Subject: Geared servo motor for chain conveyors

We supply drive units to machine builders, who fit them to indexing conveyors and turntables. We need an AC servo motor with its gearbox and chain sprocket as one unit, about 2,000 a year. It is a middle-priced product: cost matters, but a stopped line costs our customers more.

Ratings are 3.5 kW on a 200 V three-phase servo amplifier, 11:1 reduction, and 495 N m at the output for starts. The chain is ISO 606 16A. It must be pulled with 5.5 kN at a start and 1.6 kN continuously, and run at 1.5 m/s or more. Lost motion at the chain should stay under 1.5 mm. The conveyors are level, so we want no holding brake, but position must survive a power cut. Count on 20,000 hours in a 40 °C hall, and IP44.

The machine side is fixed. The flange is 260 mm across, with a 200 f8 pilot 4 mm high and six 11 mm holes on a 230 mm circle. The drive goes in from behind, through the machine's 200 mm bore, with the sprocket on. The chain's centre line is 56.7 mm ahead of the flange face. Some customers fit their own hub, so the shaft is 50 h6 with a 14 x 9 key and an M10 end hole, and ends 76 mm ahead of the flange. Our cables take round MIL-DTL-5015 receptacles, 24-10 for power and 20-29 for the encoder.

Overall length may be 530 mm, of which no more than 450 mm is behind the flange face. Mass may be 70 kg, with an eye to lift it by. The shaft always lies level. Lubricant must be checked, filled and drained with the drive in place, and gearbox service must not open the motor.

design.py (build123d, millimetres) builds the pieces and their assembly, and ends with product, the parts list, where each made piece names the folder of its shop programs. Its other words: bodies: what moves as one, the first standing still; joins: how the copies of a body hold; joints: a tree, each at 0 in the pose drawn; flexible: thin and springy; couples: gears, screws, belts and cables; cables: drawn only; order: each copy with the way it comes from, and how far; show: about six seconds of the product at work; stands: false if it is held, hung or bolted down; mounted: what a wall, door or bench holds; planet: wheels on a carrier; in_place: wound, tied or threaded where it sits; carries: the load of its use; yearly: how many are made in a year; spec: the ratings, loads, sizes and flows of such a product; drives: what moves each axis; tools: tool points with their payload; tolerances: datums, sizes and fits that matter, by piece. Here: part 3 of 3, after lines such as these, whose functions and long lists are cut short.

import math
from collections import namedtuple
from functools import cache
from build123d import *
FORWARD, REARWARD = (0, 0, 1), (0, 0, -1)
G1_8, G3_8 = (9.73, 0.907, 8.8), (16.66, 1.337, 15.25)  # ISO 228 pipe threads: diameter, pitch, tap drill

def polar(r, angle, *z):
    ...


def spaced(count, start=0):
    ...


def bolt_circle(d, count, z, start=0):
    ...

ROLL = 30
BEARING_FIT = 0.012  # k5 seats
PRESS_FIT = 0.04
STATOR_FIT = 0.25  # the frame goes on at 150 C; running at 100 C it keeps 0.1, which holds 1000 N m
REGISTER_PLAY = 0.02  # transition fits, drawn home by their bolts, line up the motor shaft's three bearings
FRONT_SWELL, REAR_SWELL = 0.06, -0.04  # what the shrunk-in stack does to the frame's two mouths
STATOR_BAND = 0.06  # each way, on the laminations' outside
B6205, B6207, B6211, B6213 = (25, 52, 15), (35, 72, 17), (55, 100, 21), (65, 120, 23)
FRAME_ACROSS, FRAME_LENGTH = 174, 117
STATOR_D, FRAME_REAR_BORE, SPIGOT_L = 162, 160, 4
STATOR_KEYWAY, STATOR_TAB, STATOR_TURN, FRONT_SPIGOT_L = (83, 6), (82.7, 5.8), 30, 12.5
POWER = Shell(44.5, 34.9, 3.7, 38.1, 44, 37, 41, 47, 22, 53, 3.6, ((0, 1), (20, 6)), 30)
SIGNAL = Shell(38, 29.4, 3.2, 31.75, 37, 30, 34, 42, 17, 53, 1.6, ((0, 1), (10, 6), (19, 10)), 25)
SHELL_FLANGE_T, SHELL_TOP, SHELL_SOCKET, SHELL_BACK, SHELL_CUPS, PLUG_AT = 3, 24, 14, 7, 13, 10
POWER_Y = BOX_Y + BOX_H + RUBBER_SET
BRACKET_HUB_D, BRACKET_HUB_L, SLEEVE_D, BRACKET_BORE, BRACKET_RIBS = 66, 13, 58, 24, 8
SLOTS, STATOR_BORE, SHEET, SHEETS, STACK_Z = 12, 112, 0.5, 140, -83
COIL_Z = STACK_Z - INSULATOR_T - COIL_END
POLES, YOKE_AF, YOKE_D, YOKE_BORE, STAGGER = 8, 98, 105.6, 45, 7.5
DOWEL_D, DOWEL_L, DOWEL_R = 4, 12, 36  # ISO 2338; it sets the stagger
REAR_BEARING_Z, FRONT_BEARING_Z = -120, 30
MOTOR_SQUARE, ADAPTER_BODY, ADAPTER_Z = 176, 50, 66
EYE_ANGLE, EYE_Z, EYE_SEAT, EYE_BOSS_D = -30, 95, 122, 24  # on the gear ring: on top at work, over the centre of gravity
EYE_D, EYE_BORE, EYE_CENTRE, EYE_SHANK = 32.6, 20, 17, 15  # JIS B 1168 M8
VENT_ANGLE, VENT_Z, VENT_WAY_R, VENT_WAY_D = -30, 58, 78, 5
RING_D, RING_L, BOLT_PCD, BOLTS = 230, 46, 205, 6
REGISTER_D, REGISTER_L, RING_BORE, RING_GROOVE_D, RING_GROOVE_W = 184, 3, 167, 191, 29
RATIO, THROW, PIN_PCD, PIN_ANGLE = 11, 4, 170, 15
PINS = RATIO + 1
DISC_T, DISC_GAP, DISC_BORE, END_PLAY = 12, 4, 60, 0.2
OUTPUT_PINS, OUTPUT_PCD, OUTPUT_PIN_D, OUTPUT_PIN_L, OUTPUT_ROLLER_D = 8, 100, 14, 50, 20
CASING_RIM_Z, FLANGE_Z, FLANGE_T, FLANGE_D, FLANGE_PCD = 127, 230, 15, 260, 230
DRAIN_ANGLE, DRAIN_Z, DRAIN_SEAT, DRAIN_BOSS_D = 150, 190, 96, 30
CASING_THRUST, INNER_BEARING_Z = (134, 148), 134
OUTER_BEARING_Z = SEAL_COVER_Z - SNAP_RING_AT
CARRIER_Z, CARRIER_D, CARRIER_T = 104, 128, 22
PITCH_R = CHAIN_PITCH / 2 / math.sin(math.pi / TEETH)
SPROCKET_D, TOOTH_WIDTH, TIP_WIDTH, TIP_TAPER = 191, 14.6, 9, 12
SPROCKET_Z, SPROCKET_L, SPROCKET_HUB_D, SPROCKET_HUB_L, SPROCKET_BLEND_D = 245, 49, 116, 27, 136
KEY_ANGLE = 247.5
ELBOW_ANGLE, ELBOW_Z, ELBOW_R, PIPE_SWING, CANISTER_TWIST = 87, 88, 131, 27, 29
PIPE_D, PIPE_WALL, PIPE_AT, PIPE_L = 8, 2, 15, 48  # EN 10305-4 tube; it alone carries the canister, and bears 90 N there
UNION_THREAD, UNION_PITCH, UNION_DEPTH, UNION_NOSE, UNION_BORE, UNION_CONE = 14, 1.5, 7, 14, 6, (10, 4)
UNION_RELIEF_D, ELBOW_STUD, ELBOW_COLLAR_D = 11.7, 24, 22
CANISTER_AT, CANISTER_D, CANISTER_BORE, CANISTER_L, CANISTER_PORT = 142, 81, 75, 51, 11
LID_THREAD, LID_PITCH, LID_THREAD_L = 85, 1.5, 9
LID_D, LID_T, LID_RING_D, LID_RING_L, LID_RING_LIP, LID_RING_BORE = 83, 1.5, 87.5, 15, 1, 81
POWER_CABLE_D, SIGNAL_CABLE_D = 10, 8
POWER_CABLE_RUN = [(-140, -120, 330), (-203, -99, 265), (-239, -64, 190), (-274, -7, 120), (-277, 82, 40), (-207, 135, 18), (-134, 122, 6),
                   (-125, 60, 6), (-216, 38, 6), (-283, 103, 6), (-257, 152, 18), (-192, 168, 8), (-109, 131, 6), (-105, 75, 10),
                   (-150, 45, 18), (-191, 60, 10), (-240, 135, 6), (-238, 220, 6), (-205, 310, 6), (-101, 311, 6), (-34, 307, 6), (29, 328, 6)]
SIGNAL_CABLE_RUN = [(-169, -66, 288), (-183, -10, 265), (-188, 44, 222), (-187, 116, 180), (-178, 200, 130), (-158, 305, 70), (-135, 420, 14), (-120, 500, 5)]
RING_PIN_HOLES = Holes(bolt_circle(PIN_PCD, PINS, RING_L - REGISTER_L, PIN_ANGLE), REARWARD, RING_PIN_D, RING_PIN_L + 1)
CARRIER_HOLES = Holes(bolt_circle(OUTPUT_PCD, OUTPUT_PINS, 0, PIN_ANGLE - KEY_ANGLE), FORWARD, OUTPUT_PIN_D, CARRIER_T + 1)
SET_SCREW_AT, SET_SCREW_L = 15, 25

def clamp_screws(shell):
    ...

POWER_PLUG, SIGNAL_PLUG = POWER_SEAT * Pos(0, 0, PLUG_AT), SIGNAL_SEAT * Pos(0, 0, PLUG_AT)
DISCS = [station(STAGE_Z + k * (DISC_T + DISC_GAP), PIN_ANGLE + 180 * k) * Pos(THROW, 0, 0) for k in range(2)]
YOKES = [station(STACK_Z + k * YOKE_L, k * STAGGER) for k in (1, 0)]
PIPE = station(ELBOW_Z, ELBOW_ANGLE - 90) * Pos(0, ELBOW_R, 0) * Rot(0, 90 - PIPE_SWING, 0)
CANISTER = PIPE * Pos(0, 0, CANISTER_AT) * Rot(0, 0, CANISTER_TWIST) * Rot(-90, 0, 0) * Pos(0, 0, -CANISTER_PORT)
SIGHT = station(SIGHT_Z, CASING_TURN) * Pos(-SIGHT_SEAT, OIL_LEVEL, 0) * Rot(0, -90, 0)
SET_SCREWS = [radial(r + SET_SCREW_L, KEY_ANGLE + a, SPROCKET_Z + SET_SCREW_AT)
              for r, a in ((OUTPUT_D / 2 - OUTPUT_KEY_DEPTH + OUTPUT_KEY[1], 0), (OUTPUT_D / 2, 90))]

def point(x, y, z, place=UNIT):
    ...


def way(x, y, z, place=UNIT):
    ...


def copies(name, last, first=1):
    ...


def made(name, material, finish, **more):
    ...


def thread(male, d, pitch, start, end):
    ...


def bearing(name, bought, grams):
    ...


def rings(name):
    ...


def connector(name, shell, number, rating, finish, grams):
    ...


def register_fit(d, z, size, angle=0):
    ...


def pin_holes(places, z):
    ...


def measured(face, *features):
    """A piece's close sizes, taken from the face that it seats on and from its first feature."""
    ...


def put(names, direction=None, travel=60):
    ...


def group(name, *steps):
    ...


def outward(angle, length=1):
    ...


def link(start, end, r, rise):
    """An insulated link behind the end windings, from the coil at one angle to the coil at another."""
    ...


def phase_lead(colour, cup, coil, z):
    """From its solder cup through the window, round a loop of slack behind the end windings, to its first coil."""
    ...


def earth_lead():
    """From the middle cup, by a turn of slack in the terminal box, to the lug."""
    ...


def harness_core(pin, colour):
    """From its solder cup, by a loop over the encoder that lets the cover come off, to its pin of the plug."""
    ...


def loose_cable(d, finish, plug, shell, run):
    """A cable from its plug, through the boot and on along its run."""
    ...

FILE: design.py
AHEAD, BACK, TOP, DOWN = way(*FORWARD), way(*REARWARD), way(0, 1, 0), way(0, -1, 0)
ALONG_PIPE, AGAINST_PIPE, LID_UP = way(0, 0, 1, PIPE), way(0, 0, -1, PIPE), way(0, 0, 1, CANISTER)
PAINT = "#28303f paint"
LAMINATIONS = copies("Stator lamination", SHEETS)
CUPS_Y = POWER_Y - SHELL_CUPS
HARNESS = ("red", "black", "orange", "blue", "white", "green")  # 5 V, 0 V, battery, serial pair, shield
ENCODER_UNIT = "absolute optical encoder 35 mm, 17 bits a turn, 16 bits of turns, 6000 r/min, for use to 115 C, RS-485, 5 V 0.1 A, 3.6 V 60 uA on backup, 9 mm 1:10 taper bore"
MOTOR_TORQUE, MOTOR_PEAK, MOTOR_RPM, EFFICIENCY = 16.7, 50.1, 2000, 0.9

product = {
    "name": "Geared AC servo drive, 3.5 kW, 11:1 cycloidal, with chain sprocket",
    "yearly": 2000,
    "pieces": {
        **made("Motor frame", "aluminium 6063-T6", PAINT),
        **made("Rear bracket", "aluminium A380", PAINT),
        **made("Bearing sleeve", "steel C45", "steel"),
        **made("Encoder cover", "aluminium A380", PAINT),
        **made("Cover gasket", "rubber NBR", "black rubber"),
        **made("Terminal box", "aluminium A380", PAINT),
        **made("Box gasket", "rubber NBR", "black rubber"),
        **made("Power receptacle gasket", "rubber NBR", "black rubber"),
        **made("Nameplate", "aluminium 5052-H32", "aluminium"),
        **made("Stator lamination", "electrical steel M400-50A", "steel"),
        **made("End insulator", "PBT-GF30 V0", "#e6dcb4 plastic"),
        **made("Motor shaft", "alloy steel 42CrMo4", "steel"),
        **made("Rotor yoke", "steel C45", "steel"),
        **made("Bearing retainer", "mild steel S235", "zinc steel"),
        **made("Input collar", "steel C45", "steel"),
        **made("Adapter", "cast iron", PAINT),
        **made("Weep strainer", "brass C360", "brass"),
        **made("Ring housing", "cast iron", PAINT),
        **made("Ring gasket", "card", "#8c8478 card"),
        **made("Ring pin", "bearing steel 100Cr6", "steel"),
        **made("Ring roller", "bearing steel 100Cr6", "steel"),
        **made("Eccentric", "bearing steel 100Cr6", "steel"),
        **made("Eccentric spacer", "steel C45", "steel"),
        **made("Cycloid disc", "bearing steel 100Cr6", "steel"),
        **made("Disc spacer", "PA6-GF30", "#e6dcb4 plastic"),
        **made("Output shaft", "alloy steel 42CrMo4", "steel"),
        **made("Output pin", "bearing steel 100Cr6", "steel"),
        **made("Output roller", "bearing steel 100Cr6", "steel"),
        **made("Output casing", "cast iron", PAINT),
        **made("Output collar", "steel C45", "steel"),
        **made("Seal cover", "cast iron", PAINT),
        **made("Seal cover gasket", "card", "#8c8478 card"),
        **made("Sprocket", "steel C45", "#5c4c48 steel"),
        **made("Oil pipe", "structural steel S355", "copper"),
        **made("Canister", "mild steel S235", PAINT, threads=[thread(True, LID_THREAD, LID_PITCH, CANISTER_L - LID_THREAD_L, CANISTER_L)]),
        **made("Canister bottom", "mild steel S235", PAINT),
        **made("Breather cap", "brass C360", "brass"),
        **made("Canister socket", "stainless steel 304", "stainless steel", threads=[thread(True, UNION_THREAD, UNION_PITCH, 0, UNION_NOSE - 3)]),
        **made("Canister lid", "stainless steel 304", "polished stainless steel"),
        **made("Lid gasket", "rubber NBR", "black rubber"),
        **made("Lid ring", "aluminium 6061-T6", PAINT, threads=[thread(False, LID_THREAD, LID_PITCH, 0, LID_RING_L - LID_RING_LIP - LID_T)]),
        "Stator coil": {"bought": "enamelled copper winding wire 1.0 mm, class F, 17 turns of 4 in hand", "material": "copper", "finish": "copper", "grams": 100},
        "Slot liner": {"bought": "aramid paper slot liner 0.3 mm, class F", "material": "card", "finish": "#efe8d0 plastic", "grams": 1},
        "Slot wedge": {"bought": "aramid paper slot wedge and phase barrier 0.5 mm, class F", "material": "card", "finish": "#efe8d0 plastic", "grams": 1.5},
        "Yoke dowel": {"bought": f"ISO2338 {DOWEL_D}x{DOWEL_L}"},
        "Rotor magnet": {"bought": "NdFeB loaf magnet N38SH 39 x 35 x 6", "finish": "nickel", "grams": 49},
        "Rotor band": {"bought": "resin-impregnated glass banding tape 0.3 mm", "finish": "#d9cfa0 plastic", "grams": 14},
        **bearing("Rear", "ball bearing 6205-2RS 25 x 52 x 15", 130),
        **bearing("Front", "ball bearing 6207-2RS 35 x 72 x 17", 290),
        **bearing("Nose", "ball bearing 6205 C3 25 x 52 x 15", 130),
        **bearing("Carrier", "ball bearing 6213 65 x 120 x 23", 990),
        **bearing("Output", "ball bearing 6211 NR 55 x 100 x 21", 620),
        "Roller cage": {"bought": "roller and cage assembly 44 x 60 x 12, 16 rollers DIN 5402 8 x 10", "finish": "steel", "grams": 70},
        "Wave washer": {"bought": "wave spring washer 44 x 51 x 0.5, 4 waves, free height 4.5, 100 N at 3.5", "material": "spring steel", "finish": "blackened steel", "flexible": True},
        "Circlip": {"bought": "circlip DIN 471 25 x 1.2", "material": "spring steel", "finish": "blackened steel", "flexible": True},
        "Input seal": {"bought": "radial shaft lip seal 45 x 62 x 7", "material": "rubber FKM", "finish": "black rubber", "grams": 20},
        "Output seal": {"bought": "radial shaft lip seal 68 x 90 x 10", "material": "rubber NBR", "finish": "black rubber", "grams": 45},
        "Input key": {"bought": "parallel key DIN 6885 A 8 x 7 x 25", "material": "steel C45", "finish": "steel"},
        "Output key": {"bought": "parallel key DIN 6885 A 14 x 9 x 45", "material": "steel C45", "finish": "steel"},
        "Encoder": {"bought": ENCODER_UNIT, "finish": "aluminium", "grams": 50},
        "Encoder hub": {"bought": ENCODER_UNIT, "finish": "steel", "grams": 20},
        "Harness plug": {"bought": "JST PHR-6 plug, 6 pins, 2 A", "finish": "white plastic", "grams": 0.4},
        **connector("Power", POWER, "24-10", "7 pins, 500 V 46 A", "#465a45 paint", (70, 170)),
        **connector("Encoder", SIGNAL, "20-29", "17 pins, 13 A", "#2f3536 paint", (45, 110)),
        "Encoder receptacle gasket": {"bought": "flange gasket for receptacle size 20", "material": "rubber NBR", "finish": "black rubber"},
        "Earth lug": {"bought": "ring terminal M4 for 2.5 mm2", "material": "copper", "finish": "tin", "grams": 1},
        "Earth washer": {"bought": "serrated lock washer DIN 6798 A4.3", "material": "spring steel", "finish": "zinc steel"},
        "Box washer": {"bought": "serrated lock washer DIN 6798 A3.2", "material": "spring steel", "finish": "zinc steel"},
        "Eye bolt": {"bought": "lifting eye bolt JIS B 1168 M8", "material": "steel C45", "finish": PAINT, "threads": [thread(True, 8, 1.25, 0, -EYE_SHANK)]},
        "Vent": {"bought": "open breather plug R1/8 with sintered filter", "material": "brass C360", "finish": "brass", "threads": [thread(True, *G1_8[:2], 1.5, -7)]},
        **{name: {"bought": "square-head pipe plug R3/8", "material": "mild steel S235", "finish": PAINT, "threads": [thread(True, *G3_8[:2], 5, -9)]}
           for name in ("Drain plug", "Filler plug")},
        "Sight glass": {"bought": "oil level sight plug R3/8", "material": "brass C360", "finish": "brass", "threads": [thread(True, *G3_8[:2], 4, -9)]},
        "Elbow": {"bought": "male stud elbow ISO 8434-1 8L x R1/8", "material": "steel C45", "finish": "zinc steel",
                  "threads": [thread(True, *G1_8[:2], [0, 10 - ELBOW_STUD, 0], [0, -ELBOW_STUD, 0]), thread(True, UNION_THREAD, UNION_PITCH, 9, PIPE_AT + UNION_DEPTH)]},
        "Union nut": {"bought": "union nut ISO 8434-1 8L", "material": "steel C45", "finish": "zinc steel", "threads": [thread(False, UNION_THREAD, UNION_PITCH, -9, 2)]},
        "Ferrule": {"bought": "cutting ring ISO 8434-1 8L", "material": "steel C45", "finish": "zinc steel"},
        "Frame bolt": {"bought": "ISO4017 M8x25", "finish": PAINT},
        "Frame washer": {"bought": "spring lock washer DIN 127 B8", "material": "spring steel", "finish": PAINT},
        "Casing bolt": {"bought": "ISO4017 M10x80", "finish": PAINT},
        "Casing washer": {"bought": "ISO7089 M10", "finish": PAINT},
        "Lock washer": {"bought": "spring lock washer DIN 127 B10", "material": "spring steel", "finish": PAINT},
        "Retainer screw": {"bought": "ISO4762 M5x12"},
        "Seal cover screw": {"bought": "ISO4762 M6x20"},
        "Cover screw": {"bought": "ISO4762 M4x12"},
        "Hub screw": {"bought": "ISO4762 M4x12"},
        "Encoder screw": {"bought": "ISO4762 M3x5"},
        "Receptacle screw": {"bought": "ISO7045 M3x8"},
        "Box screw": {"bought": "ISO7045 M3x35"},
        "Earth screw": {"bought": "ISO7045 M4x6"},
        "Set screw": {"bought": f"ISO4026 M12x{SET_SCREW_L}"},
    },
    "bodies": {
        "housing": ["Output casing-1"],
        "rotor": ["Motor shaft-1", *copies("Rotor yoke", 2), *copies("Rotor magnet", 2 * POLES), "Rotor band-1", "Rear bearing inner ring-1",
                  "Front bearing inner ring-1", "Nose bearing inner ring-1", "Input collar-1", *copies("Eccentric spacer", 2), "Input key-1",
                  "Eccentric-1", *copies("Roller cage", 2), "Circlip-1", "Yoke dowel-1", "Encoder hub-1", "Hub screw-1"],
        "first disc": ["Cycloid disc-1"],
        "second disc": ["Cycloid disc-2"],
        "output": ["Output shaft-1", *copies("Output pin", OUTPUT_PINS), *copies("Output roller", OUTPUT_PINS), "Nose bearing outer ring-1",
                   "Carrier bearing inner ring-1", "Output bearing inner ring-1", "Output collar-1", "Output key-1", "Sprocket-1", *copies("Set screw", 2)],
    },
    # Pipe threads, set screws and the small screws are set with locking sealant, and the gear oil is not drawn
    "joins": [
        # The laminations are bonded by their varnish, and the frame is shrunk over the stack
        *[[a, b, "glue"] for a, b in zip(LAMINATIONS, LAMINATIONS[1:])],
        *[[sheet, "Motor frame-1", "press"] for sheet in LAMINATIONS],
        ["Adapter-1", "Motor frame-1", "press"],  # a light drive fit, which the frame bolts draw home
        ["End insulator-1", LAMINATIONS[0], "glue"],
        ["End insulator-2", LAMINATIONS[-1], "glue"],
        *[[winding, "End insulator-1", "glue"] for winding in copies("Stator coil", SLOTS)],
        *[[paper, winding, "glue"] for paper, winding in zip(copies("Slot liner", SLOTS), copies("Stator coil", SLOTS))],
        *[[barrier, paper, "glue"] for barrier, paper in zip(copies("Slot wedge", SLOTS), copies("Slot liner", SLOTS))],
        ["Nameplate-1", "Motor frame-1", "glue"],
        ["Cover gasket-1", "Encoder cover-1", "glue"],
        ["Bearing sleeve-1", "Rear bracket-1", "press"],
        *[[piece, "Motor shaft-1", "press"] for piece in (*copies("Rotor yoke", 2), "Rear bearing inner ring-1", "Front bearing inner ring-1",
                                                          "Nose bearing inner ring-1", "Input collar-1", "Eccentric-1")],
        *[[f"Rotor magnet-{k + 1}", f"Rotor yoke-{k // POLES + 1}", "glue"] for k in range(2 * POLES)],
        *[["Rotor band-1", pole, "glue"] for pole in copies("Rotor magnet", 2 * POLES)],
        ["Input seal-1", "Adapter-1", "press"],
        ["Weep strainer-1", "Adapter-1", "press"],
        ["Encoder hub-1", "Motor shaft-1", "press"],  # a self-locking taper
        ["Harness plug-1", "Encoder-1", "press"],  # a keyed friction latch that pulls off by hand
        ["Power boot-1", "Power plug-1", "clamp"],
        ["Encoder boot-1", "Encoder plug-1", "clamp"],
        *[[piece, "Output shaft-1", "press"] for piece in (*copies("Output pin", OUTPUT_PINS), "Carrier bearing inner ring-1",
                                                           "Output bearing inner ring-1", "Output collar-1")],
        ["Output seal-1", "Seal cover-1", "press"],
        *[[ring, "Oil pipe-1", "crimp"] for ring in copies("Ferrule", 2)],  # the nut drives the cutting ring into the pipe
        ["Canister bottom-1", "Canister-1", "weld"],  # TIG, all round
        ["Breather cap-1", "Canister-1", "press"],  # after painting
        ["Canister socket-1", "Canister-1", "solder"],  # silver-brazed by torch
    ],
    "tolerances": {
        "Stator lamination": {"features": [{"at": polar((STATOR_D + STATOR_FIT) / 2, 180, SHEET / 2), "size": [-STATOR_BAND, STATOR_BAND]}]},
        "Motor frame": measured((FRAME_ACROSS / 2 - 2, 0, 0), register_fit(STATOR_D, STACK_Z / 2, "JS7"),
                                register_fit(FRAME_REAR_BORE, SPIGOT_L / 2 - FRAME_LENGTH, "JS7")),
        "Rear bracket": measured((FRAME_ACROSS / 2 - 2, 0, 0), register_fit(FRAME_REAR_BORE + REAR_SWELL - REGISTER_PLAY, SPIGOT_L / 2, "js7", 180 / BRACKET_RIBS)),
        "Adapter": measured((0, BOLT_PCD / 2, ADAPTER_Z), register_fit(REGISTER_D - REGISTER_PLAY, ADAPTER_Z + REGISTER_L / 2, "js7"),
                            register_fit(STATOR_D + FRONT_SWELL + PRESS_FIT, -FRONT_SPIGOT_L / 2, "js7")),
        "Ring housing": measured((0, BOLT_PCD / 2, 0), *[register_fit(REGISTER_D, z, "JS7") for z in (REGISTER_L / 2, RING_L - REGISTER_L / 2)],
                                 *pin_holes(RING_PIN_HOLES.places, 2 * REGISTER_L), *pin_holes(RING_PIN_HOLES.places, RING_L - 2 * REGISTER_L)),
        "Output casing": measured((0, BOLT_PCD / 2, 0), register_fit(REGISTER_D - REGISTER_PLAY, -REGISTER_L / 2, "js7")),
        "Cycloid disc": measured(polar(OUTPUT_PCD / 2, 180 / OUTPUT_PINS, 0), register_fit(DISC_BORE, DISC_T / 2, "H6"),
                                 *pin_holes(bolt_circle(OUTPUT_PCD, OUTPUT_PINS, 0), DISC_T / 2)),
        "Output shaft": measured((CARRIER_D / 2 - 3, 0, 0), register_fit(B6213[0] + BEARING_FIT, INNER_BEARING_Z + B6213[2] / 2 - CARRIER_Z, "h6"),
                                 register_fit(B6205[1], CARRIER_T / 2, "H7"), *pin_holes(CARRIER_HOLES.places, CARRIER_T / 2)),
    },
    "joints": [
        {"name": "output", "type": "hinge", "on": "housing", "moves": "output", "at": point(0, 0, OUTER_BEARING_Z), "axis": AHEAD},
        {"name": "rotor", "type": "hinge", "on": "housing", "moves": "rotor", "at": point(0, 0, FRONT_BEARING_Z), "axis": AHEAD},
        *[{"name": name, "type": "hinge", "on": "rotor", "moves": name, "at": point(0, 0, DISC_T / 2, place), "axis": AHEAD}
          for name, place in zip(("first disc", "second disc"), DISCS)],
    ],
    # Eleven lobes rolling on twelve ring rollers give the ratio; the pairs named are those that hand the discs' turn to the output
    "couples": [
        {"follows": "rotor", "drive": "output", "ratio": -RATIO, "between": ["Cycloid disc-1", "Output roller-1"], "planet": True},
        {"follows": "first disc", "drive": "output", "ratio": PINS, "between": ["Cycloid disc-1", "Output roller-3"], "planet": True},
        {"follows": "second disc", "drive": "output", "ratio": PINS, "between": ["Cycloid disc-2", "Output roller-7"], "planet": True},
    ],

    "drives": [{"joint": "output", "by": ["Stator lamination-105", "Rotor magnet-1"], "rated": round(MOTOR_TORQUE * RATIO * EFFICIENCY),
                "peak": math.floor(MOTOR_PEAK * RATIO * EFFICIENCY), "speed": math.floor(MOTOR_RPM * 6 / RATIO), "brake": False}],
    "tools": [{"on": "Sprocket-1", "at": point(*polar(PITCH_R, -ROLL, SPROCKET_Z + SPROCKET_L - TOOTH_WIDTH / 2)), "payload_kg": 188}],
    # Supply rails, all from the servo amplifier in its own cabinet:
    #   U, V, W: 200 V PWM, 17 A rated, 51 A peak; grey cable, power plug, three leads to the star-connected coils, four in series a phase
    #   earth: grey cable, power plug, green lead to the earth screw in the frame; on through bare feet to the terminal box,
    #   and through the box screws and their serrated washers to the receptacle's shell
    #   5 V, 0.1 A, and the 3.6 V battery: black cable, encoder plug, harness to the encoder's socket
    # The encoder answers on an RS-485 pair in the black cable. There is no brake and no fan.
    # The amplifier trips on overcurrent and overload, and holds the battery and its protection.
    # The stop button opens the contactor ahead of the amplifier, whose dynamic brake then shorts the coils.
    "cables": [
        loose_cable(POWER_CABLE_D, "#8b949e plastic", POWER_PLUG, POWER, POWER_CABLE_RUN),
        loose_cable(SIGNAL_CABLE_D, "black rubber", SIGNAL_PLUG, SIGNAL, SIGNAL_CABLE_RUN),
        *[phase_lead(f"{colour} plastic", cup, 30 * k, COIL_Z - 11.5 - 3.5 * k) for k, (colour, cup) in enumerate((("red", 30), ("white", 150), ("blue", 90)))],
        earth_lead(),
        *[link(first + 90 * k, first + 90 * (k + 1), r, 7) for first, r in ((0, 60), (30, 62.5), (60, 65)) for k in range(3)],
        *[link(first, first + 30, 68, 7) for first in (270, 300)],
        *[harness_core(pin, colour) for pin, colour in enumerate(HARNESS)],
    ],
    "order": [
        put("Adapter-1"),
        put("Weep strainer-1", outward(DRAIN_ANGLE), 20),
        put(rings("Front"), BACK, 70),
        put("Bearing retainer-1", BACK),
        put(copies("Retainer screw", 4), BACK),
        # The yokes are dowelled together and pressed on as one. The magnets are bonded in a ring jig, banded, and only then magnetised
        group("rotor", put("Motor shaft-1"),
              group("yokes", put("Rotor yoke-1"), put("Yoke dowel-1", BACK, 20), put("Rotor yoke-2", BACK, 20)), put("@yokes", BACK, 140),
              *[put(f"Rotor magnet-{row * POLES + k + 1}", way(*polar(1, a, 0), place), 20) for row, place in enumerate(YOKES) for k, a in enumerate(spaced(POLES))],
              {"put": ["Rotor band-1"], "in_place": "wound"}, put(rings("Rear"), BACK)),
        put("@rotor", BACK, 150),
        put("Input collar-1", AHEAD, 100),
        put("Input seal-1", AHEAD, 90),
        group("stator", put(LAMINATIONS[0]), *[put(sheet, AHEAD, 5) for sheet in LAMINATIONS[1:]],
              put(copies("Slot liner", SLOTS), AHEAD, 80), put("End insulator-1", BACK, 20), put("End insulator-2", AHEAD, 20),
              {"put": copies("Stator coil", SLOTS), "in_place": "wound"}, put(copies("Slot wedge", SLOTS), AHEAD, 100),
              put("Motor frame-1", BACK, 120), put("Nameplate-1", outward(0), 10)),
        # A fixture holds the shaft between centres and guides the frame down over the magnets
        put("@stator", BACK, 150),
        *[step for k, angle in enumerate(spaced(4, 60), 1) for step in (
            group(f"frame bolt {k}", put(f"Frame bolt-{k}"), put(f"Frame washer-{k}", BACK, 30)),
            {"put": [f"@frame bolt {k}"], "path": [way(0, 0, 26), outward(angle, 50)]})],
        group("bracket", put("Rear bracket-1"), put("Bearing sleeve-1", AHEAD, 30), put("Wave washer-1", AHEAD, 30)),
        put("@bracket", BACK),
        put(copies("Frame washer", 8, 5), BACK, 20),
        put(copies("Frame bolt", 8, 5), BACK, 40),
        # With direct current from U to V holding the rotor, the encoder's zero is stored: that sets the commutation
        put(["Encoder-1", "Encoder hub-1"], BACK, 30),
        put("Hub screw-1", BACK, 30),
        put(copies("Encoder screw", 2), BACK, 40),
        put("Harness plug-1", TOP, 15),
        group("encoder cover", put("Encoder cover-1"), put("Cover gasket-1", AHEAD, 20), put("Encoder receptacle gasket-1", TOP, 40),
              put("Encoder receptacle-1", TOP), put(copies("Receptacle screw", 4), TOP)),
        put("@encoder cover", BACK),
        put(copies("Cover screw", 4), BACK),
        put("Earth washer-1", TOP, 20),
        put("Earth lug-1", TOP, 20),
        put("Earth screw-1", TOP, 20),
        put("Box gasket-1", TOP, 20),
        put("Terminal box-1", TOP, 30),
        put("Power receptacle gasket-1", TOP, 20),
        put("Power receptacle-1", TOP, 30),
        *[step for k in range(1, 5) for step in (
            group(f"box screw {k}", put(f"Box screw-{k}"), put(f"Box washer-{k}", DOWN, 40)), put(f"@box screw {k}", TOP))],
        put("Eccentric spacer-1", AHEAD),
        put("Input key-1", outward(PIN_ANGLE + 90), 20),
        put("Ring gasket-1", AHEAD),
        group("gear ring", put("Ring housing-1"),
              *[put(f"Ring roller-{k}", outward(angle + 180), 30) for k, angle in enumerate(spaced(PINS, PIN_ANGLE), 1)],
              put(copies("Ring pin", PINS), AHEAD)),
        put("@gear ring", AHEAD, 70),
        *[put(piece, AHEAD) for piece in ("Cycloid disc-1", "Roller cage-1", "Eccentric-1", "Disc spacer-1", "Roller cage-2", "Cycloid disc-2", "Eccentric spacer-2")],
        put(rings("Nose"), AHEAD, 30),
        put("Circlip-1", AHEAD, 15),
        put(copies("Output roller", OUTPUT_PINS), AHEAD),
        put("Ring gasket-2", AHEAD, 30),
        group("output half", put("Output shaft-1"), put(copies("Output pin", OUTPUT_PINS), BACK, 30), put(rings("Carrier"), AHEAD, 180),
              put("Output casing-1", AHEAD, 210), put(rings("Output"), AHEAD, 110), put("Output collar-1", AHEAD, 90), put("Seal cover gasket-1", AHEAD, 90),
              group("seal cover", put("Seal cover-1"), put("Output seal-1", BACK, 30)), put("@seal cover", AHEAD, 90), put(copies("Seal cover screw", 6), AHEAD)),
        # Grease keeps the output rollers in the discs' holes, and the output shaft's keyseat shows where the pins stand
        put("@output half", AHEAD, 70),
        *[step for k, angle in enumerate(spaced(BOLTS), 1) for step in (
            group(f"casing bolt {k}", put(f"Casing bolt-{k}"), put(f"Lock washer-{k}", BACK, 90), put(f"Casing washer-{k}", BACK, 90)),
            {"put": [f"@casing bolt {k}"], "path": [way(0, 0, 76.6), outward(angle, 50)]})],
        put("Output key-1", outward(KEY_ANGLE), 20),
        put("Sprocket-1", AHEAD, 70),
        *[put(f"Set screw-{k}", way(0, 0, 1, place), 40) for k, place in enumerate(SET_SCREWS, 1)],
        put("Eye bolt-1", outward(EYE_ANGLE), 30),
        put("Vent-1", outward(VENT_ANGLE), 20),
        put("Drain plug-1", outward(DRAIN_ANGLE), 50),
        put("Filler plug-1", outward(DRAIN_ANGLE + 180), 50),
        put("Sight glass-1", way(0, 0, 1, SIGHT), 60),
        put("Elbow-1", outward(ELBOW_ANGLE), 20),
        group("pipe", put("Oil pipe-1"), put("Union nut-1", AGAINST_PIPE, 30), put("Ferrule-1", AGAINST_PIPE, 30),
              put("Union nut-2", ALONG_PIPE, 30), put("Ferrule-2", ALONG_PIPE, 30)),
        put("@pipe", ALONG_PIPE, 20),
        group("canister", put("Canister-1"), put("Canister bottom-1", way(0, 0, -1, CANISTER), 20), put("Canister socket-1", AGAINST_PIPE, 20),
              put("Breather cap-1", ALONG_PIPE, 20),
              put("Lid gasket-1", LID_UP, 20), put("Canister lid-1", LID_UP, 20), put("Lid ring-1", LID_UP, 30)),
        put("@canister", ALONG_PIPE, 20),
        *[step for name, plug, shell in (("Power", POWER_PLUG, POWER), ("Encoder", SIGNAL_PLUG, SIGNAL)) for step in (
            group(f"{name} cord", put(f"{name} plug-1"), put(f"{name} boot-1", TOP, 30),
                  *[put(f"{name} clamp screw-{k}", way(0, 0, 1, plug * place), 40) for k, place in enumerate(clamp_screws(shell), 1)]),
            put(f"@{name} cord", TOP, 40))],
    ],
    "show": [*[{"move": {"output": 90 * k}, "seconds": 0.9} for k in (1, 2, 3, 2)], {"move": {"output": 540}, "seconds": 2.4, "steady": True}],
    "carries": [{"on": ["Sprocket-1"], "newtons": 3300}],
    "stands": False,
    "mounted": ["Output casing-1"],
    "spec": {"grams": 63000,
             "volts": 200, "watts": 3500, "ip": 44,
             "mates": [["Output casing-1", f"PCD {FLANGE_PCD}"], ["Output shaft-1", "M10"]],
             "loads": [{"joint": "output", "newton_metres": 495}, {"on": "Sprocket-1", "newtons": 5500, "way": [0, 1, 0]},
                       {"on": "Eye bolt-1", "newtons": 620, "way": outward(EYE_ANGLE)}]},
}
